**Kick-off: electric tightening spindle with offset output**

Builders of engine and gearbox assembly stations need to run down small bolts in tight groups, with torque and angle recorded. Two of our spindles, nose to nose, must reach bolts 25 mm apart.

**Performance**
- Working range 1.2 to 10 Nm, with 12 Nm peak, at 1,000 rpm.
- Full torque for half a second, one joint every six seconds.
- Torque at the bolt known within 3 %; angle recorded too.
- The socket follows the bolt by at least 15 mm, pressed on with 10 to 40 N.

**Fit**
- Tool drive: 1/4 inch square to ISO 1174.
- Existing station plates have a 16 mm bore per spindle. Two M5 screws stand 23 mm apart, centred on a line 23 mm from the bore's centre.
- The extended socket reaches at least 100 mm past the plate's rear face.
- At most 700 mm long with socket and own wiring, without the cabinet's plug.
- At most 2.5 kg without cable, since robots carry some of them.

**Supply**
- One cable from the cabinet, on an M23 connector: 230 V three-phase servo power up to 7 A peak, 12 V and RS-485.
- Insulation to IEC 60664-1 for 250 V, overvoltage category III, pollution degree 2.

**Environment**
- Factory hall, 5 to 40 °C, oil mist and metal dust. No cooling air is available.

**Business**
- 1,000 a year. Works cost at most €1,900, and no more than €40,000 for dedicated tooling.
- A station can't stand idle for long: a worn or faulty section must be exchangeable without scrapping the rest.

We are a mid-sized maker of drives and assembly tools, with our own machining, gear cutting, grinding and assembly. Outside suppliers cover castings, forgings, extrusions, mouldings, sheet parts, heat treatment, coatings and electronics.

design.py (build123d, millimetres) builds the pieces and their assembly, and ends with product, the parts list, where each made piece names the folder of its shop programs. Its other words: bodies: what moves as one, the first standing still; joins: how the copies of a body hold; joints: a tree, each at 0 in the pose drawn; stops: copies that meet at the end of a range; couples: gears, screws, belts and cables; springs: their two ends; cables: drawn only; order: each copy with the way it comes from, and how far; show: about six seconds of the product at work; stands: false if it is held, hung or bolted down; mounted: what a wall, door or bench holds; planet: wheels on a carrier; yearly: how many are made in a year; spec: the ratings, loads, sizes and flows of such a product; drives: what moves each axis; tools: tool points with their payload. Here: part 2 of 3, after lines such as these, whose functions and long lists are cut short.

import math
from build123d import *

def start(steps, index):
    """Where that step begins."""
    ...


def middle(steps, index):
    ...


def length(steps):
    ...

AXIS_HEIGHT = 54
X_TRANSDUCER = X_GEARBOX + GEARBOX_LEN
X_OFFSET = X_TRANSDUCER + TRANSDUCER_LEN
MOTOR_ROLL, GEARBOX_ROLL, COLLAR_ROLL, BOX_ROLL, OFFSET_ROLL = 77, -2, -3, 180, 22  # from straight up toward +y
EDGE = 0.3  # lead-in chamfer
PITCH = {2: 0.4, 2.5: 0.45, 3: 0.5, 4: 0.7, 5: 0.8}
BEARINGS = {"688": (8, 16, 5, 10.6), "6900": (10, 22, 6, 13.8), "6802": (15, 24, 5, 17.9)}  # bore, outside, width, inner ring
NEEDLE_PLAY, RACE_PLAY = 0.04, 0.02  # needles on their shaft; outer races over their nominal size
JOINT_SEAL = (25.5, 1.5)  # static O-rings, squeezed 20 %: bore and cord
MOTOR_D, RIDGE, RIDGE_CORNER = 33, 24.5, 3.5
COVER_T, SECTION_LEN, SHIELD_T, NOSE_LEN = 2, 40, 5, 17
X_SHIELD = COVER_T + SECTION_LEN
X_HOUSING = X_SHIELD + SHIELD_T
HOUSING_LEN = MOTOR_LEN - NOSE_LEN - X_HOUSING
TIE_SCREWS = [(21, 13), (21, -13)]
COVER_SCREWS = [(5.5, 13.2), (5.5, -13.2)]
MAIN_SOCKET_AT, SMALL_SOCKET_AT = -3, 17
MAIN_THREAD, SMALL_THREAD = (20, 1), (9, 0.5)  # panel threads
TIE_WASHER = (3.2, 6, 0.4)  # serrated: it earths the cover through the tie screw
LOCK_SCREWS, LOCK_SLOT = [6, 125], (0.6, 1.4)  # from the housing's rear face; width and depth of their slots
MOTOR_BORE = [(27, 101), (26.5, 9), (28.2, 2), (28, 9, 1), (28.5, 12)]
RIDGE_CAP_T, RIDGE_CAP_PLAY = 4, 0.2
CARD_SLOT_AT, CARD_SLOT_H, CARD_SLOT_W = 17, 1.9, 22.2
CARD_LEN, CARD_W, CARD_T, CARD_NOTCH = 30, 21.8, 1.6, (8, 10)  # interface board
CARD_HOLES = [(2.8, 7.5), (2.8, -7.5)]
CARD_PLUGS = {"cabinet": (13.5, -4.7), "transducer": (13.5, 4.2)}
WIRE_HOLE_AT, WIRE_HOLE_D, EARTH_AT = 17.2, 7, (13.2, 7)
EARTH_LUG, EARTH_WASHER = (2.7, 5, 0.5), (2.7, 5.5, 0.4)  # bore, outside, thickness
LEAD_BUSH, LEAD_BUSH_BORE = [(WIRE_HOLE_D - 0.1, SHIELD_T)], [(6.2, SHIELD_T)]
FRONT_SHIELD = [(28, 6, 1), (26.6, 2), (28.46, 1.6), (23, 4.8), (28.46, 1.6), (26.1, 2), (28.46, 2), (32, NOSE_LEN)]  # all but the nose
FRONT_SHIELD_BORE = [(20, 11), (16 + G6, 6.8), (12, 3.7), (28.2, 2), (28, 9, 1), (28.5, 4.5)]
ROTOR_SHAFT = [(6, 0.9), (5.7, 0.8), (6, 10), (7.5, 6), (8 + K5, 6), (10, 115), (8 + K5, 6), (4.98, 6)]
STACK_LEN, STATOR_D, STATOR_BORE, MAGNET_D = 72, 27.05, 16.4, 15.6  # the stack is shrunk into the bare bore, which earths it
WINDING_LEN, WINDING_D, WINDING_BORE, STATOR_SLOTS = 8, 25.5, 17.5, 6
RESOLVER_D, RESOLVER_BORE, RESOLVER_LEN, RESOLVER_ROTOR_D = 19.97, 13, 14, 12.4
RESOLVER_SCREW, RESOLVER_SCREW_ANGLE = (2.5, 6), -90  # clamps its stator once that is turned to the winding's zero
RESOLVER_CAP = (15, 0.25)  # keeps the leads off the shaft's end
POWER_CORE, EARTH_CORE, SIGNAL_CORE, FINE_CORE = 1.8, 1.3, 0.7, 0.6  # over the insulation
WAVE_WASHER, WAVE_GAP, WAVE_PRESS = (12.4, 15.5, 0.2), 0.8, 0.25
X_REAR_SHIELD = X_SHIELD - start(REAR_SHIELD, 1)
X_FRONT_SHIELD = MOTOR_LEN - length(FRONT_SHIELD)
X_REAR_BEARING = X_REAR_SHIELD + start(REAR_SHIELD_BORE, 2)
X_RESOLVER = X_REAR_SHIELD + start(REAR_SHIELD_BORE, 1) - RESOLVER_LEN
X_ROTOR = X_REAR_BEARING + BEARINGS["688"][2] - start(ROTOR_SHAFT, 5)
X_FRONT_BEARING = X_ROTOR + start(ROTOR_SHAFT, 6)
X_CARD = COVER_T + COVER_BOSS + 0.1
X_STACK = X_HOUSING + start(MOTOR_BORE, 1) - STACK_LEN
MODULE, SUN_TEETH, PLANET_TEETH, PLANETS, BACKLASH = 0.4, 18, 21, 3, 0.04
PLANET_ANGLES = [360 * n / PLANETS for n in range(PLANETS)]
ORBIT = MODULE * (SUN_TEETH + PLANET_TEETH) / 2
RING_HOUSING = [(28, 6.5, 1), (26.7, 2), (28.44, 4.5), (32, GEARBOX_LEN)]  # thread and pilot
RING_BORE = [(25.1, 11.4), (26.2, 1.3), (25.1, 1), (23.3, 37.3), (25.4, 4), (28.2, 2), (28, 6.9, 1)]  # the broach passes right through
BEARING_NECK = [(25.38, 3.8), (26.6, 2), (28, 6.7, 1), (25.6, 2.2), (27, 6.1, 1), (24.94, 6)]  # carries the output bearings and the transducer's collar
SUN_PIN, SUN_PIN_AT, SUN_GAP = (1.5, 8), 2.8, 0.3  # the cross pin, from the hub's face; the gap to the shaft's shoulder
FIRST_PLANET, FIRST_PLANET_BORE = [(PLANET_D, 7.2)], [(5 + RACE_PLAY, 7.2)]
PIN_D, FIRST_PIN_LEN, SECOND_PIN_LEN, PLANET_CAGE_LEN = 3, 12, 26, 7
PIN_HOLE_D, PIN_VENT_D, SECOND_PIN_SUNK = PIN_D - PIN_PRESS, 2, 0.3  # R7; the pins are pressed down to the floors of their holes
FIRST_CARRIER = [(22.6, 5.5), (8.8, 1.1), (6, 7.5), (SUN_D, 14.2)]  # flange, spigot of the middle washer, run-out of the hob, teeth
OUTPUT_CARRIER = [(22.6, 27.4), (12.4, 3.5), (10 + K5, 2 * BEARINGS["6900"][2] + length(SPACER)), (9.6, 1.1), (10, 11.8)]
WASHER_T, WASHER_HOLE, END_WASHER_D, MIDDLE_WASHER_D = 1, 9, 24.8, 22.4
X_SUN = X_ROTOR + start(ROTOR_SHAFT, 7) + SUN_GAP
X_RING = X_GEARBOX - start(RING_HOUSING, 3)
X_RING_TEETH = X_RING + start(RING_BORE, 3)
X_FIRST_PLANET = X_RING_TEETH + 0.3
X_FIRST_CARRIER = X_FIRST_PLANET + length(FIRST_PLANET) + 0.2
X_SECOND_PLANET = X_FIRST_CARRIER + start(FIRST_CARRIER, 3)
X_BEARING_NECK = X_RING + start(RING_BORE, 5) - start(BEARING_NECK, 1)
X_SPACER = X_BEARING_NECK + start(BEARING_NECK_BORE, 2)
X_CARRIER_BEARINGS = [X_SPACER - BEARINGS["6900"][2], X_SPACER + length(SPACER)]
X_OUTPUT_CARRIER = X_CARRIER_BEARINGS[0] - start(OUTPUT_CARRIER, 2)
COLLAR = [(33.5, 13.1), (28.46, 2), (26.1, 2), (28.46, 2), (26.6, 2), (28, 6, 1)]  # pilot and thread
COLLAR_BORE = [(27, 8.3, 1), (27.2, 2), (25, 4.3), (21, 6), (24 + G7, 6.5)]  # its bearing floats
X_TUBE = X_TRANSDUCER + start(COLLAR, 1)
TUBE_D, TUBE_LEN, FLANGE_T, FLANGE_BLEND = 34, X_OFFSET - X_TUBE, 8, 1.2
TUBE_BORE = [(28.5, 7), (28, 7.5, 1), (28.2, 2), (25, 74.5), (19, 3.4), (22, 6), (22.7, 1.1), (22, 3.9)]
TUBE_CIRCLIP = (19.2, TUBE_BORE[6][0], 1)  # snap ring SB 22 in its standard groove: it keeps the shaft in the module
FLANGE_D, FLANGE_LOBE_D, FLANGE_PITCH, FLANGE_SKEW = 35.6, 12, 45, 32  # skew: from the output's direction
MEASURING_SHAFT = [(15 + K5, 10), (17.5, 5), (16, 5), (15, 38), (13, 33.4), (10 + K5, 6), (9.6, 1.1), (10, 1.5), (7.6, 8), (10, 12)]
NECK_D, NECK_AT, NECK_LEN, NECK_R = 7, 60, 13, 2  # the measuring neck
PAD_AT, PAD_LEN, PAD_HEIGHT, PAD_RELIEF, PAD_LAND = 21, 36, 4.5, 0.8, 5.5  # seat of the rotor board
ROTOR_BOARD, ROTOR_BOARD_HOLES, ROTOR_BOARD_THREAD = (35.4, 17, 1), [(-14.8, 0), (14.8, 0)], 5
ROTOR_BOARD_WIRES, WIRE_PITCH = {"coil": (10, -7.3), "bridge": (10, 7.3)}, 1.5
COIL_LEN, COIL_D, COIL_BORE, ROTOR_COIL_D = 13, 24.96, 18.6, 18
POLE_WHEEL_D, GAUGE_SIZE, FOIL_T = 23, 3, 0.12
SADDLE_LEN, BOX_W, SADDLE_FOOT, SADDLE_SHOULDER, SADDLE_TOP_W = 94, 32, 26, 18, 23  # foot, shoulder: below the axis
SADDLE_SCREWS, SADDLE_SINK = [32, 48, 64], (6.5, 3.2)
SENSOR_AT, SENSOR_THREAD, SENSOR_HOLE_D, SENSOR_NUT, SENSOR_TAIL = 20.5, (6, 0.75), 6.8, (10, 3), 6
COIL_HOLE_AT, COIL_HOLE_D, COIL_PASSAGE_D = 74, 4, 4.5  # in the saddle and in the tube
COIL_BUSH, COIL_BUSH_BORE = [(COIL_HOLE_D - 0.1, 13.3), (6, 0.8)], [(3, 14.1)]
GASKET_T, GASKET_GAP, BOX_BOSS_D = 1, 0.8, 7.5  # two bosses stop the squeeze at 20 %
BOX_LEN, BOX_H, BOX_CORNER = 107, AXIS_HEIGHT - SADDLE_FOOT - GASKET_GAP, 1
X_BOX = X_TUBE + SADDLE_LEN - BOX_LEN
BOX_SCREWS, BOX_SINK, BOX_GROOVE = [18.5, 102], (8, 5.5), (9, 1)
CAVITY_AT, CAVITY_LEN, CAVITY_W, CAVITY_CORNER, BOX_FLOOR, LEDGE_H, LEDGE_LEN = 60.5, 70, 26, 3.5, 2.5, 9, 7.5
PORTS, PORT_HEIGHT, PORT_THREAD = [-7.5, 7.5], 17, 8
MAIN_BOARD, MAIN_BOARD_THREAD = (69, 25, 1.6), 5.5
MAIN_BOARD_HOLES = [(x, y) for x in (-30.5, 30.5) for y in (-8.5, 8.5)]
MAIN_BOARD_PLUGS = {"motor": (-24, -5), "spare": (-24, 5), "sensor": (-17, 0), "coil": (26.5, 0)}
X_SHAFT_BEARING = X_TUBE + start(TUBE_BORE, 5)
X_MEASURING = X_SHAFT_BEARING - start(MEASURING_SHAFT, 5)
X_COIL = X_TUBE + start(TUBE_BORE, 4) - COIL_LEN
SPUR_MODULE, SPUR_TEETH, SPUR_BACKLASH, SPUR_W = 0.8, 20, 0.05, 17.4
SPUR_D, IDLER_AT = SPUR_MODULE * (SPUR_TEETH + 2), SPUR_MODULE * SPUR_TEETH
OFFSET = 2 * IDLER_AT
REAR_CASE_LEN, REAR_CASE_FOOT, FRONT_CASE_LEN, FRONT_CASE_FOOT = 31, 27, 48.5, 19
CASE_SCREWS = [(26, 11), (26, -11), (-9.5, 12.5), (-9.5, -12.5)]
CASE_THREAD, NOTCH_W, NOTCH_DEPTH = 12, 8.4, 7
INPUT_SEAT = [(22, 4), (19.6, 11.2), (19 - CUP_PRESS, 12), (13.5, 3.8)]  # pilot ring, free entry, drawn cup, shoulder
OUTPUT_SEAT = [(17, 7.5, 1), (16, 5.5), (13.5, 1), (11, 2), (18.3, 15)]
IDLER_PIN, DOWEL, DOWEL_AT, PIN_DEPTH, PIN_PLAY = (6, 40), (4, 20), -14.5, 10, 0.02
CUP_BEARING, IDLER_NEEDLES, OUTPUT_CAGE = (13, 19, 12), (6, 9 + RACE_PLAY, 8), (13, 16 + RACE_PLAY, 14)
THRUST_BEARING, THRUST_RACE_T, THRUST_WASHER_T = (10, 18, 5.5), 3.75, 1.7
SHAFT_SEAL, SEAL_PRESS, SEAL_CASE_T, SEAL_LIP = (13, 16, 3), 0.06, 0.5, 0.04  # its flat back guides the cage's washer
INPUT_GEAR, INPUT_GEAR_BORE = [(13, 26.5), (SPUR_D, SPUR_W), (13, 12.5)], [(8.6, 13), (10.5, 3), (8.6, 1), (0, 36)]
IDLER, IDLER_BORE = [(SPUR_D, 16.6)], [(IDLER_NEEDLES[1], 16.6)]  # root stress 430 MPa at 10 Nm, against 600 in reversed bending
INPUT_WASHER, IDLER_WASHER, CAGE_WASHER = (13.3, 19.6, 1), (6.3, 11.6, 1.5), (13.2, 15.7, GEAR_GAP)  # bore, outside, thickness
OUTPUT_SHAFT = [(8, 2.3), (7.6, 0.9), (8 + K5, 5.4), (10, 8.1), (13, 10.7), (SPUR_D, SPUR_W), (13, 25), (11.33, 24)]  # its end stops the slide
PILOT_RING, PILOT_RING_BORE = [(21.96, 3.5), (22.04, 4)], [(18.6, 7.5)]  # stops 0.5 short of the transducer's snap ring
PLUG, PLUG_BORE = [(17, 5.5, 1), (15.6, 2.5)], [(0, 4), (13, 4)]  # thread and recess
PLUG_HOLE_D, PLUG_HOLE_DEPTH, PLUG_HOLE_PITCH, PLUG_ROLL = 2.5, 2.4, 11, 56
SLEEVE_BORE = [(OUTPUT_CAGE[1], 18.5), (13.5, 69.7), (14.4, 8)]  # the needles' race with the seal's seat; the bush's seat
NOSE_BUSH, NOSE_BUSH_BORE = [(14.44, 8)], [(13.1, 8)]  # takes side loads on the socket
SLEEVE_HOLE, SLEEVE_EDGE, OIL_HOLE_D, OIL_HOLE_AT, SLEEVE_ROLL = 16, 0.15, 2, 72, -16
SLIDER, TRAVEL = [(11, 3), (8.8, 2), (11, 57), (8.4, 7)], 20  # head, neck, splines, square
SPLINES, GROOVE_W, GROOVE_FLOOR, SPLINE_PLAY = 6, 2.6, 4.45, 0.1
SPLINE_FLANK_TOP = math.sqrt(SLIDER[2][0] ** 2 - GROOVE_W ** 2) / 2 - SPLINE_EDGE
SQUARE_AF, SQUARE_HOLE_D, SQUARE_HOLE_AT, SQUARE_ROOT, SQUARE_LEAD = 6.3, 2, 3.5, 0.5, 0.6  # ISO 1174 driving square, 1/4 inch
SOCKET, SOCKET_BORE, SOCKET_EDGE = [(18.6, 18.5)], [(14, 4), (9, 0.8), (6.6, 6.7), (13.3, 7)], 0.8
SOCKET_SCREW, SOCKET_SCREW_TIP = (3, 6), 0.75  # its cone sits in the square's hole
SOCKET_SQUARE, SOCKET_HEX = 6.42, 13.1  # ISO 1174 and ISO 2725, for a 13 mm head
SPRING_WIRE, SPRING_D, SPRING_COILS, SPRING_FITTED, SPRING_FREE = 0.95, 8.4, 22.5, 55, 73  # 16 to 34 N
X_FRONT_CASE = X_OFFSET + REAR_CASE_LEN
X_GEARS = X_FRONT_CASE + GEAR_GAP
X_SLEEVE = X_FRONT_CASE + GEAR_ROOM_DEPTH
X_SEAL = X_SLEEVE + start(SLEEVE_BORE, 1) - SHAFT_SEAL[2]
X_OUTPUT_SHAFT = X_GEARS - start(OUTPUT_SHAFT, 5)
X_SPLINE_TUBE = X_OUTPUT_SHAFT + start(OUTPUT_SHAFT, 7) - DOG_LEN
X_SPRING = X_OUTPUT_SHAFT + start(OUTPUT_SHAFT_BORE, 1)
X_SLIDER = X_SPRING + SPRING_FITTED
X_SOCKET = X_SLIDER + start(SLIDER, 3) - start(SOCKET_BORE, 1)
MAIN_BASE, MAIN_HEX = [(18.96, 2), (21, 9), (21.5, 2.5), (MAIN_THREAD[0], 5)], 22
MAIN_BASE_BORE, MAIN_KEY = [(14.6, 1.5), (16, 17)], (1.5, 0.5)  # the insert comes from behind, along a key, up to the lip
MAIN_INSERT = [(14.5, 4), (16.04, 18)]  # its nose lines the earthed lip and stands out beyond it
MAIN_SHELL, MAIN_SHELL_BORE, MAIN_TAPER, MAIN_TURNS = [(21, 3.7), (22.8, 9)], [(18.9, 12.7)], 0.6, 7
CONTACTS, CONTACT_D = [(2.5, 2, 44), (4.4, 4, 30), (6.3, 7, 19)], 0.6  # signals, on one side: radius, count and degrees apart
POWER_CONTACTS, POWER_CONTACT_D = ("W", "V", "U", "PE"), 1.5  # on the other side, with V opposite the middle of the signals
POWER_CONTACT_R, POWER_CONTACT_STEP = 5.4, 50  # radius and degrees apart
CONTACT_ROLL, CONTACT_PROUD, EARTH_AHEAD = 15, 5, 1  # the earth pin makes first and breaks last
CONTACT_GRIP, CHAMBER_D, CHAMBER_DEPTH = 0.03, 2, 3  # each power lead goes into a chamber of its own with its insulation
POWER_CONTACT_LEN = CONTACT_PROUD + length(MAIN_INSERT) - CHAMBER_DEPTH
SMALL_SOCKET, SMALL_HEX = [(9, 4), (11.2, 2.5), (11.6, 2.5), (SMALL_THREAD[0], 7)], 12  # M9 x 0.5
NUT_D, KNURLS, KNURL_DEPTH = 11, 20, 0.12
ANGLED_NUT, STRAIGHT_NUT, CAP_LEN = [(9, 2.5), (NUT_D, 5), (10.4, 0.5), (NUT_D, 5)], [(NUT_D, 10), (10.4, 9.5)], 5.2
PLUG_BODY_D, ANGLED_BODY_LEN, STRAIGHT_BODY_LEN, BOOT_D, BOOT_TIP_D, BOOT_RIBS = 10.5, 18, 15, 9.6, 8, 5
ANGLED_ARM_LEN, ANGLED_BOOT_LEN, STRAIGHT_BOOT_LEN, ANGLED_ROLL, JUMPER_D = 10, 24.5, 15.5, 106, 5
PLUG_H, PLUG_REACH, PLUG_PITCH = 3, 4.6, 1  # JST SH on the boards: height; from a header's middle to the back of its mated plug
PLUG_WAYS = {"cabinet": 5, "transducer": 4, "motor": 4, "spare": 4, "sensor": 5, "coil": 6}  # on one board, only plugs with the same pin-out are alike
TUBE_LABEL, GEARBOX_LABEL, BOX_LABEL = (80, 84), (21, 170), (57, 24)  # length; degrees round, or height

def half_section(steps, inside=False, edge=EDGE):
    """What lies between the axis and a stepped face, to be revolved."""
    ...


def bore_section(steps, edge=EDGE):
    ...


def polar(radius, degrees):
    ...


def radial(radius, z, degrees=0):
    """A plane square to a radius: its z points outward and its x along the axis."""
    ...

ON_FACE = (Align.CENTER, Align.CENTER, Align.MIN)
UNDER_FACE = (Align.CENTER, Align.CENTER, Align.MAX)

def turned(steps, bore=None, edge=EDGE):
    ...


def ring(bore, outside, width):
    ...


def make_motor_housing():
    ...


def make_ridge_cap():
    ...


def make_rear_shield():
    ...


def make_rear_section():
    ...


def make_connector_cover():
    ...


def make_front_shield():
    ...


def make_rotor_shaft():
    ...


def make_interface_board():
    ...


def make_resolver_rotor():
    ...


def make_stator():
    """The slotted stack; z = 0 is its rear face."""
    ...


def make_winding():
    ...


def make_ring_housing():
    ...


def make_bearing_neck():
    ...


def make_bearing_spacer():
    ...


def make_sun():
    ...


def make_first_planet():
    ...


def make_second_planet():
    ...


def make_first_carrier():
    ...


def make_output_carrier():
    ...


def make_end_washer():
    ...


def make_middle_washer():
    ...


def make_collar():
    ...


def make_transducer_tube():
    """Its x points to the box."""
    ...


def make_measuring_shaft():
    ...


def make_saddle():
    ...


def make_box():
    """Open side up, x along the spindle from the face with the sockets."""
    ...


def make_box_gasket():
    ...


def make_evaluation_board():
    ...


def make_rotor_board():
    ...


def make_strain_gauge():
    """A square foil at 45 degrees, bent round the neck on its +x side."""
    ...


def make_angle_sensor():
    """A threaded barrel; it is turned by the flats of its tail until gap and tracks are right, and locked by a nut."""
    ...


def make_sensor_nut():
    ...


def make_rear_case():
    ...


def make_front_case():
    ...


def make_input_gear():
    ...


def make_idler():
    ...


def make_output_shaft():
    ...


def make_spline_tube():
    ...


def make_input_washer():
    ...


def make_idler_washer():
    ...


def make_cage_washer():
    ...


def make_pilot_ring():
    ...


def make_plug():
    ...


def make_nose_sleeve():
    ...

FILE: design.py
def make_nose_bush():
    return turned(NOSE_BUSH, NOSE_BUSH_BORE, SLEEVE_EDGE)


def make_sliding_shaft():
    sides = [Plane.XZ.rotated((0, 0, a)) for a in (0, 90, 180, 270)]
    with BuildPart() as shaft:
        revolve(half_section(SLIDER))
        with BuildSketch(*[radial(GROOVE_FLOOR, middle(SLIDER, 2), 360 * n / SPLINES) for n in range(SPLINES)]):
            Rectangle(SLIDER[2][1], GROOVE_W)
        extrude(amount=2, mode=Mode.SUBTRACT)
        with BuildSketch(Plane.XY.offset(start(SLIDER, 2))):
            with PolarLocations(SPLINE_FLANK_TOP, SPLINES):
                Polygon((0, -GROOVE_W / 2), (1, -GROOVE_W / 2 - 1), (1, GROOVE_W / 2 + 1), (0, GROOVE_W / 2), align=None)
        extrude(amount=SLIDER[2][1], mode=Mode.SUBTRACT)
        with BuildSketch(*sides):
            with Locations((SQUARE_AF / 2, start(SLIDER, 3))):
                RectangleRounded(SQUARE_AF, 2 * SLIDER[3][1], SQUARE_ROOT, align=Align.MIN)
            with Locations((SQUARE_AF / 2, length(SLIDER))):
                RegularPolygon(SQUARE_LEAD, 4)
        extrude(amount=SQUARE_AF, both=True, mode=Mode.SUBTRACT)
        with Locations(radial(0, start(SLIDER, 3) + SQUARE_HOLE_AT, 90)):
            Hole(SQUARE_HOLE_D / 2)
    return shaft.part


def make_socket():
    with BuildPart() as socket:
        revolve(half_section(SOCKET, edge=SOCKET_EDGE))
        revolve(bore_section(SOCKET_BORE), mode=Mode.SUBTRACT)
        Box(SOCKET_SQUARE, SOCKET_SQUARE, length(SOCKET), align=ON_FACE, mode=Mode.SUBTRACT)
        with BuildSketch(Plane.XY.offset(start(SOCKET_BORE, 3))):
            RegularPolygon(SOCKET_HEX / 2, 6, major_radius=False, rotation=30)
        extrude(amount=SOCKET_BORE[3][1], mode=Mode.SUBTRACT)
        with Locations(radial(SOCKET[0][0] / 2, start(SOCKET_BORE, 1) + SQUARE_HOLE_AT, -90)):
            Hole(3 / 2, SOCKET[0][0] / 2)
    return socket.part


def make_spring():
    return ring(SPRING_D - 2 * SPRING_WIRE, SPRING_D, SPRING_FITTED)


# ---------------------------------------------------------------- bought parts
def make_cap_screw(d, size):
    head, key = {2: (3.8, 1.5), 2.5: (4.5, 2), 3: (5.5, 2.5), 4: (7, 3), 5: (8.5, 4)}[d]
    with BuildPart() as screw:
        Cylinder(head / 2, d, align=ON_FACE)
        chamfer(screw.edges().sort_by(Axis.Z)[-1], d / 10)
        Cylinder(d / 2, size, align=UNDER_FACE)
        chamfer(screw.edges().sort_by(Axis.Z)[0], 0.12 * d)
        with BuildSketch(Plane.XY.offset(d)):
            RegularPolygon(key / 2, 6, major_radius=False)
        extrude(amount=-0.55 * d, mode=Mode.SUBTRACT)
    return screw.part


def make_set_screw(d, size, tip=None):
    """With a flat point, or a cone down to the diameter of its tip."""
    with BuildPart() as screw:
        Cylinder(d / 2, size, align=UNDER_FACE)
        chamfer(screw.edges().sort_by(Axis.Z)[0], (d - tip) / 2 if tip else 0.12 * d)
        with BuildSketch():
            RegularPolygon(d / 4, 6, major_radius=False)
        extrude(amount=-0.39 * size, mode=Mode.SUBTRACT)
    return screw.part


def make_slotted_screw(d, size):
    with BuildPart() as screw:
        Cylinder(d / 2, size, align=UNDER_FACE)
        chamfer(screw.edges().sort_by(Axis.Z)[0], 0.12 * d)
        Box(LOCK_SLOT[0], d, LOCK_SLOT[1], align=UNDER_FACE, mode=Mode.SUBTRACT)
    return screw.part


def make_pin(d, size):
    return turned([(d, size)], edge=d / 10)


def make_bearing_rings(name):
    bore, outside, width, inner = BEARINGS[name]
    track, ball = (bore + outside) / 4, 0.27 * (outside - bore) / 2
    with BuildPart() as inner_ring:
        Cylinder(inner / 2, width, align=ON_FACE)
        revolve(bore_section([(bore, width)], 0.2), mode=Mode.SUBTRACT)
        with Locations((0, 0, width / 2)):
            Torus(track, ball + 0.01, mode=Mode.SUBTRACT)
    with BuildPart() as outer_ring:  # with its balls and shields
        revolve(half_section([(outside, width)]))
        Hole(inner / 2 + 0.15)
        with Locations((0, 0, width / 2)):
            Torus(track, ball)
    return inner_ring.part, outer_ring.part


def make_needle_bearing(bore, outside, width):
    return turned([(outside, width)], [(bore + NEEDLE_PLAY, width)], outside / 50)


def make_circlip(bore, outside, thickness):
    with BuildPart() as clip:
        add(ring(bore, outside, thickness))
        Box(outside, bore / 5, thickness, align=(Align.MIN, Align.CENTER, Align.MIN), mode=Mode.SUBTRACT)
    return clip.part


def make_wave_washer():
    """z = 0 is the face that it is seated on."""
    bore, outside, thickness = WAVE_WASHER
    rise, low = WAVE_GAP + 2 * WAVE_PRESS - thickness, -WAVE_PRESS
    with BuildPart() as washer:
        with BuildSketch(Plane.XZ):
            with BuildLine():
                for z in (low, low + thickness):
                    ThreePointArc((-outside / 2 - 0.1, z), (0, z + rise), (outside / 2 + 0.1, z))
                for x in (-outside / 2 - 0.1, outside / 2 + 0.1):
                    Line((x, low), (x, low + thickness))
            make_face()
        extrude(amount=outside, both=True)
        with Locations((0, 0, -1)):
            add(ring(bore, outside, WAVE_GAP + 2), mode=Mode.INTERSECT)
    return washer.part


def make_o_ring(bore, cord):
    with BuildPart() as seal:
        Torus((bore + cord) / 2, cord / 2)
    return seal.part


def make_shaft_seal():
    """A rubber-covered steel cup; its lip leans toward the nose."""
    bore, outside, width = SHAFT_SEAL
    lip, rim, t = (bore - SEAL_LIP) / 2, (outside + SEAL_PRESS) / 2, SEAL_CASE_T
    with BuildPart() as seal:
        with BuildSketch(Plane.XZ):
            Polygon((lip + t / 2, 0), (rim, 0), (rim, width - EDGE), (rim - EDGE, width), (rim - t, width), (rim - t, t), (lip + 1.4 * t, t), (lip + 0.8 * t, width - t), (lip, width - t), align=None)
        revolve()
    return seal.part


def make_resolver_cap():
    with BuildPart() as cap:
        Cylinder(RESOLVER_CAP[0] / 2, RESOLVER_CAP[1], align=ON_FACE)
    return cap.part


def contact_places():
    return [polar(radius, CONTACT_ROLL + step * (n - (count - 1) / 2)) for radius, count, step in CONTACTS for n in range(count)]


def power_places():
    return [polar(POWER_CONTACT_R, CONTACT_ROLL + 180 + POWER_CONTACT_STEP * (n - 1)) for n in range(len(POWER_CONTACTS))]


def make_main_base():
    """Neck, hexagon and panel thread of the main socket."""
    with BuildPart() as base:
        revolve(half_section(MAIN_BASE))
        with BuildSketch(Plane.XY.offset(start(MAIN_BASE, 2))):
            RegularPolygon(MAIN_HEX / 2, 6, major_radius=False, rotation=30)
        extrude(amount=MAIN_BASE[2][1])
        revolve(bore_section(MAIN_BASE_BORE), mode=Mode.SUBTRACT)
        with Locations((-MAIN_BASE_BORE[1][0] / 2, 0, start(MAIN_BASE_BORE, 1))):
            Box(2 * MAIN_KEY[1], MAIN_KEY[0], MAIN_BASE_BORE[1][1] - 2, align=ON_FACE)
    return base.part


def make_main_insert():
    """A hybrid insert: reinforced insulation between the phases and the signals."""
    with BuildPart() as insert:
        revolve(half_section(MAIN_INSERT))
        with Locations(contact_places()):
            Hole((CONTACT_D - CONTACT_GRIP) / 2)
        with Locations([(x, y, length(MAIN_INSERT)) for x, y in power_places()]):
            CounterBoreHole((POWER_CONTACT_D - CONTACT_GRIP) / 2, CHAMBER_D / 2, CHAMBER_DEPTH)
        with Locations((-MAIN_BASE_BORE[1][0] / 2, 0)):
            Box(2 * MAIN_KEY[1] + 0.2, MAIN_KEY[0] + 0.1, length(MAIN_INSERT), align=ON_FACE, mode=Mode.SUBTRACT)
    return insert.part


def make_main_shell():
    with BuildPart() as shell:
        revolve(half_section(MAIN_SHELL))
        with Locations((0, 0, EDGE)):
            Cone(MAIN_SHELL[0][0] / 2, MAIN_SHELL[0][0] / 2 + MAIN_TAPER, MAIN_SHELL[0][1] - EDGE, align=ON_FACE)
        revolve(bore_section(MAIN_SHELL_BORE), mode=Mode.SUBTRACT)
        with BuildSketch(Plane.XZ):
            with Locations([(MAIN_SHELL[1][0] / 2, start(MAIN_SHELL, 1) + 1.2 + n) for n in range(MAIN_TURNS)]):
                Polygon((0.1, -0.48), (0.1, 0.48), (0, 0.48), (-0.12, 0), (0, -0.48), align=None)
        revolve(mode=Mode.SUBTRACT)
    return shell.part


def make_small_socket():
    with BuildPart() as socket:
        revolve(half_section(SMALL_SOCKET))
        with BuildSketch(Plane.XY.offset(start(SMALL_SOCKET, 2))):
            RegularPolygon(SMALL_HEX / 2, 6, major_radius=False, rotation=30)
        extrude(amount=SMALL_SOCKET[2][1])
    return socket.part


def make_knurled_nut(steps):
    with BuildPart() as nut:
        revolve(half_section(steps))
        with BuildSketch():
            with PolarLocations(NUT_D / 2 - KNURL_DEPTH, KNURLS):
                Polygon((0, 0), (KNURL_DEPTH, -0.7), (KNURL_DEPTH, 0.7), align=None)
        extrude(amount=length(steps), mode=Mode.SUBTRACT)
        with Locations((0, 0, length(steps))):
            Hole(SMALL_SOCKET[0][0] / 2, SMALL_SOCKET[0][1] + 0.2)
    return nut.part


def boot_section(size):
    """A tapered, ribbed cable boot with its tip at z = 0."""
    with BuildSketch(Plane.XZ) as boot:
        Polygon((0, 0), (BOOT_TIP_D / 2 - 0.6, 0), (BOOT_TIP_D / 2, 0.6), (BOOT_D / 2, 13), (BOOT_D / 2, size), (0, size), align=None)
        with Locations([(BOOT_TIP_D / 2 - 0.7 + 0.13 * n, 2 + 2.3 * n) for n in range(BOOT_RIBS)]):
            Rectangle(3, 0.8, align=Align.MIN, mode=Mode.SUBTRACT)
    return boot.sketch


def make_straight_plug():
    with BuildPart() as plug:
        revolve(boot_section(STRAIGHT_BOOT_LEN))
        with Locations((0, 0, STRAIGHT_BOOT_LEN)):
            add(turned([(PLUG_BODY_D, STRAIGHT_BODY_LEN)]))
    return plug.part


def make_angled_plug():
    """A mitred elbow; its boot points to +x."""
    r = PLUG_BODY_D / 2
    with BuildPart() as plug:
        with BuildLine():
            Polyline((0, 0, ANGLED_BODY_LEN), (0, 0, r), (ANGLED_ARM_LEN, 0, r))
        with BuildSketch(Plane.XY.offset(ANGLED_BODY_LEN)):
            Circle(r)
        sweep(transition=Transition.RIGHT)
        with Locations(radial(ANGLED_BOOT_LEN, r) * Rot(180, 0, 0)):
            add(Solid.revolve(boot_section(ANGLED_BOOT_LEN - r).face(), 360, Axis.Z))
    return plug.part


def make_round_label(diameter, size, degrees):
    """Wrapped about its +x side."""
    with BuildPart() as label:
        add(ring(diameter, diameter + 2 * FOIL_T, size))
        with BuildSketch(radial(0, size / 2)):
            RectangleRounded(size, diameter * math.sin(math.radians(degrees / 2)), 1.5)
        extrude(amount=diameter, mode=Mode.INTERSECT)
    return label.part


def make_box_label():
    with BuildPart() as label:
        with BuildSketch():
            RectangleRounded(*BOX_LABEL, 1)
        extrude(amount=FOIL_T)
    return label.part


# ---------------------------------------------------------------- places
def way(roll, along=0, up=0, across=0):
    """A direction in a module: along the spindle, toward its ridge or output, and across."""
    c, s = polar(1, roll)
    return [along, up * s - across * c, up * c + across * s]


def spot(x, roll=0, up=0, across=0):
    _, y, z = way(roll, 0, up, across)
    return [x, y, AXIS_HEIGHT + z]


def place(x, roll=0, up=0, across=0, turn=0):
    """A piece with its z along the spindle and its rear face at x."""
    return Location(Plane(origin=spot(x, roll, up, across), x_dir=way(roll + turn, up=1), z_dir=(1, 0, 0)))


def on_motor(x, up=0, across=0):
    return place(x, MOTOR_ROLL, up, across)


def on_drive(x, up=0, across=0, turn=0):
    return place(x, OFFSET_ROLL, up, across, turn)


def on_planets(x):
    return [place(x, OFFSET_ROLL - a, ORBIT) for a in PLANET_ANGLES]


def on_port(x, index):
    return Location(Plane(origin=(x, PORTS[index], PORT_HEIGHT), x_dir=(0, 1, 0), z_dir=(1, 0, 0)))


def under_saddle(z, sunk=0):
    return place(X_TUBE, BOX_ROLL) * Location(radial(SADDLE_FOOT - sunk, z))


REARWARD = Rot(180, 0, 0)  # a screw with its head toward the motor
X_MAIN_BASE = -start(MAIN_BASE, 3)
X_MAIN_INSERT = X_MAIN_BASE + start(MAIN_BASE_BORE, 1) - start(MAIN_INSERT, 1)
X_POWER_CONTACTS = [X_MAIN_INSERT - CONTACT_PROUD - (EARTH_AHEAD if name == "PE" else 0) for name in POWER_CONTACTS]
X_SMALL_SOCKET = -start(SMALL_SOCKET, 3)  # these three from the panel's face
X_NUT = X_SMALL_SOCKET + start(SMALL_SOCKET, 1)
X_ANGLED_PLUG = X_NUT - length(ANGLED_NUT) - ANGLED_BODY_LEN
X_STRAIGHT_PLUG = X_BOX + X_NUT - length(STRAIGHT_NUT) - STRAIGHT_BODY_LEN - STRAIGHT_BOOT_LEN
X_PAD = X_MEASURING + PAD_AT + PAD_LEN / 2
X_GAUGES = X_MEASURING + NECK_AT + NECK_LEN / 2
X_CASE_SCREWS = X_FRONT_CASE + FRONT_CASE_LEN - NOTCH_DEPTH
X_OUTPUT_BEARING = X_OFFSET + length(PLUG)
X_FLOATING_BEARING = X_MEASURING + start(MEASURING_SHAFT, 1) - BEARINGS["6802"][2]
X_EARTH_SCREW = X_SHIELD - EARTH_LUG[2] - EARTH_WASHER[2]
X_THRUST = X_OFFSET + start(OUTPUT_SEAT, 4)

if __name__ == "__main__":
    inner_688, outer_688 = make_bearing_rings("688")
    inner_6900, outer_6900 = make_bearing_rings("6900")
    inner_6802, outer_6802 = make_bearing_rings("6802")
    o_ring, contact, small_socket = make_o_ring(*JOINT_SEAL), make_pin(CONTACT_D, CONTACT_PROUD + length(MAIN_INSERT)), make_small_socket()
    first_planet, second_planet = make_first_planet(), make_second_planet()
    planet_cage = make_needle_bearing(PIN_D, FIRST_PLANET_BORE[0][0], PLANET_CAGE_LEN)
    cup_bearing, shaft_clip, gauge = make_needle_bearing(*CUP_BEARING), make_circlip(9.6, 13.4, 1), make_strain_gauge()
    input_washer, idler_washer, cage_washer = make_input_washer(), make_idler_washer(), make_cage_washer()
    card = on_motor(0) * Location(radial(CARD_SLOT_AT - CARD_T / 2, X_CARD))
    pad = on_drive(0) * Location(radial(PAD_HEIGHT, X_PAD))
    assembly = Compound(children=[
        on_motor(X_HOUSING) * make_motor_housing(),  # Motor housing-1
        on_motor(X_HOUSING + HOUSING_LEN - RIDGE_CAP_T) * make_ridge_cap(),  # Ridge cap-1
        on_motor(X_REAR_SHIELD) * make_rear_shield(),  # Rear shield-1
        on_motor(COVER_T) * make_rear_section(),  # Rear section-1
        on_motor(0) * make_connector_cover(),  # Connector cover-1
        on_motor(X_FRONT_SHIELD) * make_front_shield(),  # Front shield-1
        on_motor(X_STACK) * make_stator(),  # Stator-1

        on_motor(X_STACK) * make_winding(),  # Winding-1
        on_drive(X_ROTOR) * make_rotor_shaft(),  # Rotor shaft-1
        on_motor(X_STACK) * ring(ROTOR_SHAFT[5][0] + 0.04, MAGNET_D, STACK_LEN),  # Magnet ring-1
        on_motor(X_RESOLVER) * turned([(RESOLVER_D, RESOLVER_LEN)], [(RESOLVER_BORE, RESOLVER_LEN)]),  # Resolver stator-1
        on_drive(X_ROTOR + start(ROTOR_SHAFT, 2)) * make_resolver_rotor(),  # Resolver rotor-1
        on_drive(X_ROTOR + start(ROTOR_SHAFT, 2) - 0.7) * make_circlip(ROTOR_SHAFT[1][0], 8.2, 0.7),  # Resolver circlip-1
        on_motor(X_SHIELD + SHIELD_T / 2) * Location(radial(RESOLVER_D / 2 + RESOLVER_SCREW[1], 0, RESOLVER_SCREW_ANGLE)) * make_set_screw(*RESOLVER_SCREW),  # Resolver screw-1
        on_motor(X_RESOLVER - RESOLVER_CAP[1]) * make_resolver_cap(),  # Resolver cap-1
        *[at * inner_688 for at in (on_motor(X_REAR_BEARING), on_motor(X_FRONT_BEARING), on_drive(X_OUTPUT_BEARING, OFFSET))],  # Inner ring 688
        *[at * outer_688 for at in (on_motor(X_REAR_BEARING), on_motor(X_FRONT_BEARING), on_drive(X_OUTPUT_BEARING, OFFSET))],  # Outer ring 688
        on_motor(X_FRONT_SHIELD + start(FRONT_SHIELD_BORE, 2) - WAVE_GAP) * make_wave_washer(),  # Wave washer-1
        *[place(x) * o_ring for x in (X_FRONT_SHIELD + middle(FRONT_SHIELD, 5), X_TRANSDUCER + middle(COLLAR, 2))],  # O-ring
        *[on_motor(X_HOUSING) * Location(radial(MOTOR_D / 2, z, 180)) * make_slotted_screw(4, 5) for z in LOCK_SCREWS],  # Lock screw
        *[on_motor(-TIE_WASHER[2], *at) * ring(*TIE_WASHER) for at in TIE_SCREWS],  # Tie washer
        *[on_motor(-TIE_WASHER[2], *at) * REARWARD * make_cap_screw(3, 55) for at in TIE_SCREWS],  # Tie screw
        *[on_motor(0, *at) * REARWARD * make_cap_screw(3, 50) for at in COVER_SCREWS],  # Cover screw
        on_motor(X_SHIELD, WIRE_HOLE_AT) * turned(LEAD_BUSH, LEAD_BUSH_BORE, 0),  # Lead bush-1
        on_motor(X_SHIELD - EARTH_LUG[2], *EARTH_AT) * ring(*EARTH_LUG),  # Earth lug-1
        on_motor(X_EARTH_SCREW, *EARTH_AT) * ring(*EARTH_WASHER),  # Earth washer-1
        on_motor(X_EARTH_SCREW, *EARTH_AT) * REARWARD * make_cap_screw(2.5, 5),  # Earth screw-1
        card * make_interface_board(),  # Interface board-1
        *[card * Pos(*at, CARD_T) * make_cap_screw(2, 6) for at in CARD_HOLES],  # Interface screw
        on_motor(X_MAIN_BASE, MAIN_SOCKET_AT) * make_main_base(),  # Main socket base-1
        on_motor(X_MAIN_INSERT, MAIN_SOCKET_AT) * make_main_insert(),  # Main socket insert-1
        on_motor(X_MAIN_BASE + start(MAIN_BASE, 1) - length(MAIN_SHELL), MAIN_SOCKET_AT) * make_main_shell(),  # Main socket shell-1
        *[on_motor(X_MAIN_INSERT - CONTACT_PROUD, MAIN_SOCKET_AT + x, y) * contact for x, y in contact_places()],  # Contact
        *[on_motor(tip, MAIN_SOCKET_AT + x, y) * make_pin(POWER_CONTACT_D, POWER_CONTACT_LEN) for tip, (x, y) in zip(X_POWER_CONTACTS, power_places())],  # Power contact
        on_motor(X_SMALL_SOCKET, SMALL_SOCKET_AT) * small_socket,  # Motor socket-1
        on_motor(X_NUT - length(ANGLED_NUT), SMALL_SOCKET_AT) * make_knurled_nut(ANGLED_NUT),  # Angled plug nut-1
        place(X_ANGLED_PLUG, MOTOR_ROLL, SMALL_SOCKET_AT, 0, ANGLED_ROLL - MOTOR_ROLL) * make_angled_plug(),  # Angled plug-1

        place(X_RING, GEARBOX_ROLL) * make_ring_housing(),  # Ring housing-1
        place(X_BEARING_NECK) * make_bearing_neck(),  # Bearing neck-1
        place(X_SPACER) * make_bearing_spacer(),  # Bearing spacer-1
        on_drive(X_SUN) * make_sun(),  # Sun-1
        on_drive(X_SUN + SUN_PIN_AT) * Location(radial(-SUN_PIN[1] / 2, 0)) * make_pin(*SUN_PIN),  # Sun pin-1
        on_drive(X_FIRST_CARRIER) * make_first_carrier(),  # First carrier-1
        on_drive(X_OUTPUT_CARRIER) * make_output_carrier(),  # Output carrier-1
        *[at * first_planet for at in on_planets(X_FIRST_PLANET)],  # First planet
        *[at * second_planet for at in on_planets(X_SECOND_PLANET)],  # Second planet
        *[at * make_pin(PIN_D, FIRST_PIN_LEN) for at in on_planets(X_FIRST_PLANET)],  # First pin
        *[at * make_pin(PIN_D, SECOND_PIN_LEN) for at in on_planets(X_OUTPUT_CARRIER + SECOND_PIN_SUNK)],  # Second pin
        *[at * planet_cage for x in (X_FIRST_PLANET, X_SECOND_PLANET, X_SECOND_PLANET + PLANET_CAGE_LEN) for at in on_planets(x + 0.1)],  # Planet cage
        place(X_RING_TEETH - WASHER_T) * make_end_washer(),  # End washer-1
        place(X_FIRST_CARRIER + start(FIRST_CARRIER, 1)) * make_middle_washer(),  # Middle washer-1
        place(X_RING + start(RING_BORE, 2) - 1.2) * make_circlip(21.5, RING_BORE[1][0], 1.2),  # Bore circlip-1
        *[place(x) * inner_6900 for x in (*X_CARRIER_BEARINGS, X_SHAFT_BEARING)],  # Inner ring 6900
        *[place(x) * outer_6900 for x in (*X_CARRIER_BEARINGS, X_SHAFT_BEARING)],  # Outer ring 6900
        *[place(x) * shaft_clip for x in (X_OUTPUT_CARRIER + start(OUTPUT_CARRIER, 3), X_MEASURING + start(MEASURING_SHAFT, 6))],  # Shaft circlip
        place(X_TRANSDUCER - GEARBOX_LABEL[0] - 2, -20) * make_round_label(RING_HOUSING[3][0], *GEARBOX_LABEL),  # Gearbox label-1

        place(X_TRANSDUCER, COLLAR_ROLL) * make_collar(),  # Collar-1
        place(X_TUBE, BOX_ROLL) * make_transducer_tube(),  # Transducer tube-1
        place(X_TUBE + start(TUBE_BORE, 6)) * make_circlip(*TUBE_CIRCLIP),  # Tube circlip-1
        on_drive(X_MEASURING) * make_measuring_shaft(),  # Measuring shaft-1
        place(X_FLOATING_BEARING) * inner_6802,  # Inner ring 6802-1
        place(X_FLOATING_BEARING) * outer_6802,  # Outer ring 6802-1
        place(X_MEASURING + start(MEASURING_SHAFT, 2)) * turned([(POLE_WHEEL_D, 5)], [(MEASURING_SHAFT[2][0] + 0.04, 5)]),  # Pole wheel-1
        place(X_COIL) * turned([(COIL_D, COIL_LEN)], [(COIL_BORE, COIL_LEN)]),  # Stator coil-1
        place(X_COIL) * ring(MEASURING_SHAFT[4][0] + 0.04, ROTOR_COIL_D, COIL_LEN - 0.5),  # Rotor coil-1
        *[on_drive(X_GAUGES, turn=45 + 90 * n) * gauge for n in range(4)],  # Strain gauge
        pad * make_rotor_board(),  # Rotor board-1
        *[pad * Pos(*at, ROTOR_BOARD[2]) * make_cap_screw(2, 5) for at in ROTOR_BOARD_HOLES],  # Rotor board screw
        place(X_TUBE, BOX_ROLL) * make_saddle(),  # Saddle-1
        *[under_saddle(z, SADDLE_SINK[1]) * make_cap_screw(3, 10) for z in SADDLE_SCREWS],  # Saddle screw
        under_saddle(SENSOR_AT) * make_angle_sensor(),  # Angle sensor-1
        under_saddle(SENSOR_AT) * make_sensor_nut(),  # Sensor nut-1
        under_saddle(COIL_HOLE_AT, start(COIL_BUSH, 1)) * turned(COIL_BUSH, COIL_BUSH_BORE, 0),  # Coil bush-1
        Pos(X_BOX, 0, BOX_H - (GASKET_T - GASKET_GAP) / 2) * make_box_gasket(),  # Box gasket-1
        Pos(X_BOX, 0, 0) * make_box(),  # Box-1
        *[Pos(X_BOX + x, 0, BOX_SINK[1]) * REARWARD * make_cap_screw(4, 30) for x in BOX_SCREWS],  # Box screw
        Pos(X_BOX + CAVITY_AT, 0, LEDGE_H) * make_evaluation_board(),  # Evaluation board-1
        *[Pos(X_BOX + CAVITY_AT + x, y, LEDGE_H + MAIN_BOARD[2]) * make_cap_screw(3, 6) for x, y in MAIN_BOARD_HOLES],  # Board screw
        *[on_port(X_BOX + X_SMALL_SOCKET, n) * small_socket for n in (0, 1)],  # Box socket
        on_port(X_BOX + X_NUT - length(STRAIGHT_NUT), 0) * make_knurled_nut(STRAIGHT_NUT),  # Straight plug nut-1
        on_port(X_STRAIGHT_PLUG, 0) * make_straight_plug(),  # Straight plug-1
        on_port(X_BOX + X_NUT - CAP_LEN, 1) * make_knurled_nut([(NUT_D, CAP_LEN)]),  # Dust cap-1
        place(X_TUBE + 7, -13) * make_round_label(TUBE_D, *TUBE_LABEL),  # Tube label-1
        Pos(X_BOX + BOX_LEN - BOX_LABEL[0] / 2 - 1.5, -BOX_W / 2, BOX_H / 2) * Rot(90, 0, 0) * make_box_label(),  # Box label-1
        *[on_drive(X_OFFSET - FLANGE_T, *polar(FLANGE_PITCH / 2, a - FLANGE_SKEW)) * REARWARD * make_cap_screw(5, 20) for a in (0, 180)],  # Flange screw

        on_drive(X_OFFSET) * make_rear_case(),  # Rear case-1
        on_drive(X_FRONT_CASE) * make_front_case(),  # Front case-1
        *[on_drive(X_CASE_SCREWS, *at) * make_cap_screw(4, 70) for at in CASE_SCREWS],  # Case screw
        on_drive(X_FRONT_CASE - PIN_DEPTH, IDLER_AT) * make_pin(*IDLER_PIN),  # Idler pin-1
        on_drive(X_FRONT_CASE - PIN_DEPTH, DOWEL_AT) * make_pin(*DOWEL),  # Dowel-1
        on_drive(X_OFFSET - start(PILOT_RING, 1)) * make_pilot_ring(),  # Pilot ring-1
        on_drive(X_GEARS - start(INPUT_GEAR, 1)) * make_input_gear(),  # Input gear-1
        on_drive(X_GEARS + (SPUR_W - length(IDLER)) / 2, IDLER_AT, turn=180 / SPUR_TEETH) * make_idler(),  # Idler-1
        on_drive(X_OUTPUT_SHAFT, OFFSET) * make_output_shaft(),  # Output shaft-1
        on_drive(X_SPLINE_TUBE, OFFSET) * make_spline_tube(),  # Spline tube-1
        *[on_drive(x) * cup_bearing for x in (X_OFFSET + start(INPUT_SEAT, 2), X_SLEEVE)],  # Cup bearing
        *[on_drive(X_GEARS + SPUR_W / 2 + z, IDLER_AT) * make_needle_bearing(*IDLER_NEEDLES) for z in (-IDLER_NEEDLES[2], 0)],  # Idler needles
        on_drive(X_SEAL - CAGE_WASHER[2] - OUTPUT_CAGE[2], OFFSET) * make_needle_bearing(*OUTPUT_CAGE),  # Output cage-1
        *[on_drive(x - CAGE_WASHER[2], OFFSET) * cage_washer for x in (X_SLEEVE, X_SEAL)],  # Cage washer
        *[on_drive(x) * input_washer for x in (X_FRONT_CASE, X_SLEEVE - INPUT_WASHER[2])],  # Input washer
        *[on_drive(x, IDLER_AT) * idler_washer for x in (X_FRONT_CASE, X_SLEEVE - IDLER_WASHER[2])],  # Idler washer
        on_drive(X_THRUST, OFFSET) * turned([(THRUST_BEARING[1], THRUST_RACE_T)], [(THRUST_BEARING[0] + 0.2, THRUST_RACE_T)]),  # Thrust race-1
        on_drive(X_THRUST + THRUST_BEARING[2] - THRUST_WASHER_T, OFFSET) * turned([(THRUST_BEARING[1] - 0.2, THRUST_WASHER_T)], [(THRUST_BEARING[0] + RACE_PLAY, THRUST_WASHER_T)], 0.2),  # Thrust washer-1
        on_drive(X_OUTPUT_SHAFT + start(OUTPUT_SHAFT, 2) - 0.8, OFFSET) * make_circlip(7.6, 10.4, 0.8),  # Output circlip-1
        on_drive(X_OFFSET, OFFSET, turn=PLUG_ROLL - OFFSET_ROLL) * make_plug(),  # Plug-1
        on_drive(X_SLEEVE, OFFSET, turn=SLEEVE_ROLL - OFFSET_ROLL) * make_nose_sleeve(),  # Nose sleeve-1
        on_drive(X_SEAL, OFFSET) * make_shaft_seal(),  # Shaft seal-1
        on_drive(X_SLEEVE + start(SLEEVE_BORE, 2), OFFSET) * make_nose_bush(),  # Nose bush-1
        on_drive(X_SPRING, OFFSET) * make_spring(),  # Spring-1
        on_drive(X_SLIDER, OFFSET) * make_sliding_shaft(),  # Sliding shaft-1
        on_drive(X_SOCKET, OFFSET) * make_socket(),  # Socket-1
        on_drive(X_SLIDER, OFFSET) * Location(radial((SQUARE_AF - SQUARE_HOLE_D + SOCKET_SCREW_TIP) / 2 + SOCKET_SCREW[1], start(SLIDER, 3) + SQUARE_HOLE_AT, -90)) * make_set_screw(*SOCKET_SCREW, SOCKET_SCREW_TIP),  # Socket screw-1
    ])

AL, EXTRUDED, CASE_STEEL, ALLOY, FREE = "aluminium 6061-T6", "aluminium 6063-T6", "case-hardening steel 16MnCr5", "alloy steel 42CrMo4", "free-cutting steel 11SMnPb30"
BEARING_STEEL = "bearing steel 100Cr6"
BLACK, GREY, NICKEL, DARK_STEEL = "#14161a paint", "#a6a8a8 paint", "nickel", "blackened steel"
MAIN_SOCKET = "M23 panel socket housing with an M20 x 1 neck, its O-ring and an earth spring to the shell"
MOTOR_KIT = "frameless servo motor 27 x 72: wound stator with taped end turns, double-insulated leads and sleeved thermistor, sleeved four-pole magnet ring; 230 V, 7 A, 0.65 Nm intermittent, 0.8 Nm peak, 19000 rpm"
RESOLVER = "frameless resolver 20 x 14, bore 6 with a flat, 7 V 10 kHz"
COILS = "rotary transformer with two screened channels: power 1 mH, 1 : 0.7, 12 V 0.3 W; data 0.47 mH, 1 : 1"
THRUST = "thrust ball bearing F10-18M, 10 x 18 x 5.5"
FORWARD, BACK = [1, 0, 0], [-1, 0, 0]


def thread(male, d, pitch, a, b):
    return {"male": male, "d": d, "pitch": pitch, "from": a, "to": b}


def threads_of(steps, male, x=0):
    return [thread(male, s[0], s[2], [x, 0, start(steps, i)], [x, 0, start(steps, i + 1)]) for i, s in enumerate(steps) if len(s) > 2]


def made(name, material, finish, outside=(), inside=(), more=()):
    threads = [*threads_of(outside, True), *threads_of(inside, False), *more]
    return {name: {"folder": name.lower().replace(" ", "_"), "material": material, "finish": finish, **({"threads": threads} if threads else {})}}


def bought(name, what, material=None, finish=None, grams=None, **more):
    return {name: {k: v for k, v in {"bought": what, "material": material, "finish": finish, "grams": grams, **more}.items() if v}}


def nut_thread(size):
    return [thread(False, *SMALL_THREAD, [0, 0, size], [0, 0, size - SMALL_SOCKET[0][1] - 0.2])]


def copies(name, *numbers):
    return [f"{name}-{n}" for n in numbers]


def put(names, direction=None, travel=None, **more):
    return {"put": [names] if isinstance(names, str) else names, **({"from": direction, "travel": travel} if direction else {}), **more}


def bearing(name, n):
    return [f"Inner ring {name}-{n}", f"Outer ring {name}-{n}"]


def hinge(name, on, at):
    return {"name": name, "type": "hinge", "on": on, "moves": name, "at": at, "axis": FORWARD}


def side_by_side(d, colours):
    """The offset and the finish of each core."""
    names = colours.split()
    return [((d + 0.05) * (n - (len(names) - 1) / 2), f"{name} plastic") for n, name in enumerate(names)]


def leads(d, colours, points, roll=MOTOR_ROLL, body="frame"):
    """Cores inside a module: each point is (x, up, across) with its direction."""
    return [{"d": d, "finish": finish, "through": [[body, spot(x, roll, up, across + shift), way(roll, *heading)] for (x, up, across), heading in points]}
            for shift, finish in side_by_side(d, colours)]


def core(d, colour, points):
    """One core in the motor: each point is (x, up, across) with its direction."""
    return leads(d, colour, points)[0]


def contact_tail(number):
    """Where a core leaves that signal contact of the main socket."""
    up, across = contact_places()[number - 1]
    return X_MAIN_INSERT + length(MAIN_INSERT), MAIN_SOCKET_AT + up, across


def power_tail(name):
    """The end of a core: through its chamber to that power contact of the main socket."""
    n = POWER_CONTACTS.index(name)
    up, across = power_places()[n]
    return [((x, MAIN_SOCKET_AT + up, across), BACK) for x in (X_MAIN_INSERT + length(MAIN_INSERT), X_POWER_CONTACTS[n] + POWER_CONTACT_LEN)]


def plug_tail(plug, pin):
    """Where a core leaves a mated plug of the interface board; pin: 0 to 3, across."""
    x, y = CARD_PLUGS[plug]
    return X_CARD + x - PLUG_REACH, CARD_SLOT_AT + (CARD_T + PLUG_H) / 2, PLUG_PITCH * (pin - (PLUG_WAYS[plug] - 1) / 2) - y


def fold(rear, front, top, radius, across):
    """A service loop: back, forward and back again between two bends, toward the main socket."""
    return [((rear, top, across), BACK), ((rear - radius, top - radius, across), SINKING), ((rear, top - 2 * radius, across), AHEAD),
            ((front, top - 2 * radius, across), AHEAD), ((front + radius, top - 3 * radius, across), SINKING), ((front, top - 4 * radius, across), BACK)]


def phase_lead(n, colour, contact):
    across = (POWER_CORE + 0.05) * (n - 1)
    return core(POWER_CORE, colour, [((X_STACK - WINDING_LEN, 10.6, across), BACK), ((55, 16.2, across), BACK), ((X_SHIELD + 1, 16.2, across), BACK), ((33, 13, across), BACK), *fold(17, 25.5, 13, 5.6, across), *power_tail(contact)])


def thermistor_lead(n, contact):
    shift = (SIGNAL_CORE + 0.1) * n
    return core(SIGNAL_CORE, "white", [((X_STACK - WINDING_LEN, 12.2, 1.6 - shift), (-1, 1.2, 0)), ((58, 18.4, 1.6 - shift), BACK), ((X_SHIELD + 0.5, 18.4, 1.6 - shift), BACK), ((38.5, 16.6, 3.8 - shift), (-1, -0.9, 0.6)),
                                       ((32, 13, 4.8 - shift), BACK), *fold(16, 27, 13, 4, 4.8 - shift), (contact_tail(contact), BACK)])


def resolver_lead(n, colour, contact):
    across = -4.2 - (FINE_CORE + 0.1) * n
    return core(FINE_CORE, colour, [((X_RESOLVER, *polar(8.7, -32 - 6 * n)), BACK), *fold(14, 28.5, 7, 2.5, across), (contact_tail(contact), BACK)])


def cabinet_lead(n, colour, contact):
    (x, up, across), bend = contact_tail(contact), 2.2 + 0.6 * n
    return core(SIGNAL_CORE, colour, [((x, up, across), AHEAD), ((x + bend, up + bend, across), RISING), ((x + bend, 15.5, 1.2 + 0.9 * n), RISING), (plug_tail("cabinet", n), AHEAD)])


def transducer_lead(n, colour):
    return core(SIGNAL_CORE, colour, [((X_SMALL_SOCKET + length(SMALL_SOCKET), SMALL_SOCKET_AT + 1.5, 0.9 * n - 3), AHEAD), (plug_tail("transducer", n), AHEAD)])


def rotor_leads(colours, pads, ends):
    """From a row of holes in the rotor board, forward along the shaft."""
    (x, y), top, names = ROTOR_BOARD_WIRES[pads], PAD_HEIGHT + ROTOR_BOARD[2], colours.split()
    return [lead for n, (name, end) in enumerate(zip(names, ends)) for hole in [X_PAD + x + WIRE_PITCH * (n - (len(names) - 1) / 2)] for lead in
            leads(0.5, name, [((hole, top, -y), (0, 1, 0)), ((hole + 2, top + 3.4 - 0.5 * n, -y), AHEAD), ((X_PAD + 19, top + 3.4 - 0.5 * n, -0.9 * y), AHEAD), (end, AHEAD)], OFFSET_ROLL, "measuring shaft")]


def box_leads(d, colours, points, plug):
    """Cores inside the box, down into a plug: each point is measured from the middle of the evaluation board's top."""
    points = [*points, ((*MAIN_BOARD_PLUGS[plug], PLUG_H), (0, 0, -1))]
    return [{"d": d, "finish": finish, "through": [["frame", [X_BOX + CAVITY_AT + x, y - shift, LEDGE_H + MAIN_BOARD[2] + z], list(heading)] for (x, y, z), heading in points]}
            for shift, finish in side_by_side(d, colours)]


SMALL_THREADS = [thread(True, *SMALL_THREAD, [0, 0, 0], [0, 0, start(SMALL_SOCKET, 1)]), thread(True, *SMALL_THREAD, [0, 0, start(SMALL_SOCKET, 3)], [0, 0, length(SMALL_SOCKET)])]
NUMBERS = range(1, PLANETS + 1)
AHEAD, RISING, SINKING, BUS = (1, 0, 0), (0, 1, 0), (0, -1, 0), "red black grey blue"
EARTH_TAIL = [a + b for a, b in zip(EARTH_AT, polar((EARTH_LUG[1] + EARTH_CORE) / 2, 135))]
PINS = copies("Contact", *range(1, len(contact_places()) + 1)) + copies("Power contact", *range(1, len(POWER_CONTACTS) + 1))
BOOT_TIP = [a + b for a, b in zip(spot(X_ANGLED_PLUG + PLUG_BODY_D / 2, MOTOR_ROLL, SMALL_SOCKET_AT), way(ANGLED_ROLL, up=ANGLED_BOOT_LEN))]
JUMPER = [(BOOT_TIP, way(ANGLED_ROLL, up=1)), ((-39, 59, 35), (-0.5, 0.35, -0.8)), ((-48.5, 54, 10), (-0.05, -0.65, -0.75)), ((-34.5, 24.5, 2.6), (0.7, -0.7, 0)),
          ((1, 9.5, 2.6), (1, 0, 0)), ((78, 17, 2.6), (1, 0, 0)), ((133, 8, 5), (1, -0.3, 0.15)), ((X_STRAIGHT_PLUG, PORTS[0], PORT_HEIGHT), AHEAD)]

product = {
    "name": "Electric tightening spindle with offset output",
    "yearly": 1000,

    "pieces": {
        **made("Motor housing", EXTRUDED, BLACK, inside=MOTOR_BORE),
        **made("Ridge cap", AL, BLACK),
        **made("Rear shield", AL, BLACK),
        **made("Rear section", EXTRUDED, BLACK),
        **made("Connector cover", AL, BLACK),
        **made("Front shield", FREE, BLACK, FRONT_SHIELD, FRONT_SHIELD_BORE),
        **made("Rotor shaft", ALLOY, "steel"),
        **made("Interface board", "FR4", "green"),
        **made("Ring housing", CASE_STEEL, DARK_STEEL, RING_HOUSING, RING_BORE),
        **made("Bearing neck", ALLOY, DARK_STEEL, BEARING_NECK),
        **made("Bearing spacer", FREE, "steel"),
        **made("Sun", CASE_STEEL, "steel"),
        **made("First planet", BEARING_STEEL, "steel"),
        **made("Second planet", BEARING_STEEL, "steel"),
        **made("First carrier", CASE_STEEL, "steel"),
        **made("Output carrier", ALLOY, "steel"),
        **made("End washer", "spring steel", "steel"),
        **made("Middle washer", "spring steel", "steel"),
        **made("Collar", FREE, DARK_STEEL, COLLAR, COLLAR_BORE),
        **made("Transducer tube", AL, BLACK, inside=TUBE_BORE),
        **made("Measuring shaft", ALLOY, "steel"),
        **made("Rotor board", "FR4", "green"),
        **made("Saddle", EXTRUDED, BLACK, more=[thread(False, *SENSOR_THREAD, [SADDLE_FOOT, 0, SENSOR_AT], [TUBE_D / 2, 0, SENSOR_AT])]),
        **made("Box", AL, BLACK),
        **made("Box gasket", "rubber NBR", "black rubber"),
        **made("Evaluation board", "FR4", "green"),
        **made("Rear case", AL, GREY, more=threads_of(OUTPUT_SEAT, False, OFFSET)),
        **made("Front case", AL, GREY),
        **made("Pilot ring", FREE, DARK_STEEL),
        **made("Input gear", CASE_STEEL, "steel"),
        **made("Idler", CASE_STEEL, "steel"),
        **made("Output shaft", CASE_STEEL, "steel"),
        **made("Spline tube", ALLOY, "steel"),
        **made("Cage washer", "spring steel", "steel"),
        **made("Input washer", "phosphor bronze", "bronze"),
        **made("Idler washer", "phosphor bronze", "bronze"),
        **made("Plug", FREE, "zinc steel", PLUG),
        **made("Nose sleeve", CASE_STEEL, "#5c5956 steel"),
        **made("Nose bush", "sintered bronze", "bronze"),  # oil-filled
        **made("Spring", "spring steel", "steel"),
        **made("Sliding shaft", ALLOY, DARK_STEEL),
        **made("Socket", ALLOY, DARK_STEEL),
        **bought("Stator", MOTOR_KIT, "electrical steel M270-35A", "steel", 130),
        **bought("Winding", MOTOR_KIT, "copper", "copper", 55),
        **bought("Magnet ring", MOTOR_KIT, "steel", "stainless steel", 58),
        **bought("Resolver stator", RESOLVER, "steel", "copper", 16),
        **bought("Resolver rotor", RESOLVER, "steel", "steel", 7),
        **bought("Resolver screw", "ISO4026 M2.5x6", finish=DARK_STEEL),
        **bought("Resolver circlip", "circlip DIN 471 6 x 0.7", "spring steel", DARK_STEEL, 0.1, flexible=True),
        **bought("Resolver cap", "self-adhesive insulating disc 15 x 0.25", "PET", "white plastic", 0.06),
        **{f"{side} ring {name}": {"bought": f"BEARING {name}"} for name in BEARINGS for side in ("Inner", "Outer")},
        **bought("Wave washer", "wave spring washer for a 16 mm bearing, 25 N at 0.8 mm", "spring steel", "steel", 0.11, flexible=True),
        **bought("O-ring", "ORING 25.5x1.5", "rubber NBR"),
        **bought("Shaft seal", "radial lip seal 13 x 16 x 3 without a spring, NBR on a steel cup", "rubber NBR", "black rubber", 0.5),
        **bought("Lock screw", "slotted set screw ISO 4766 M4 x 5", "steel", DARK_STEEL, 0.4, threads=[thread(True, 4, PITCH[4], [0, 0, 0], [0, 0, -5])]),
        **bought("Tie screw", "ISO4762 M3x55", finish=DARK_STEEL),
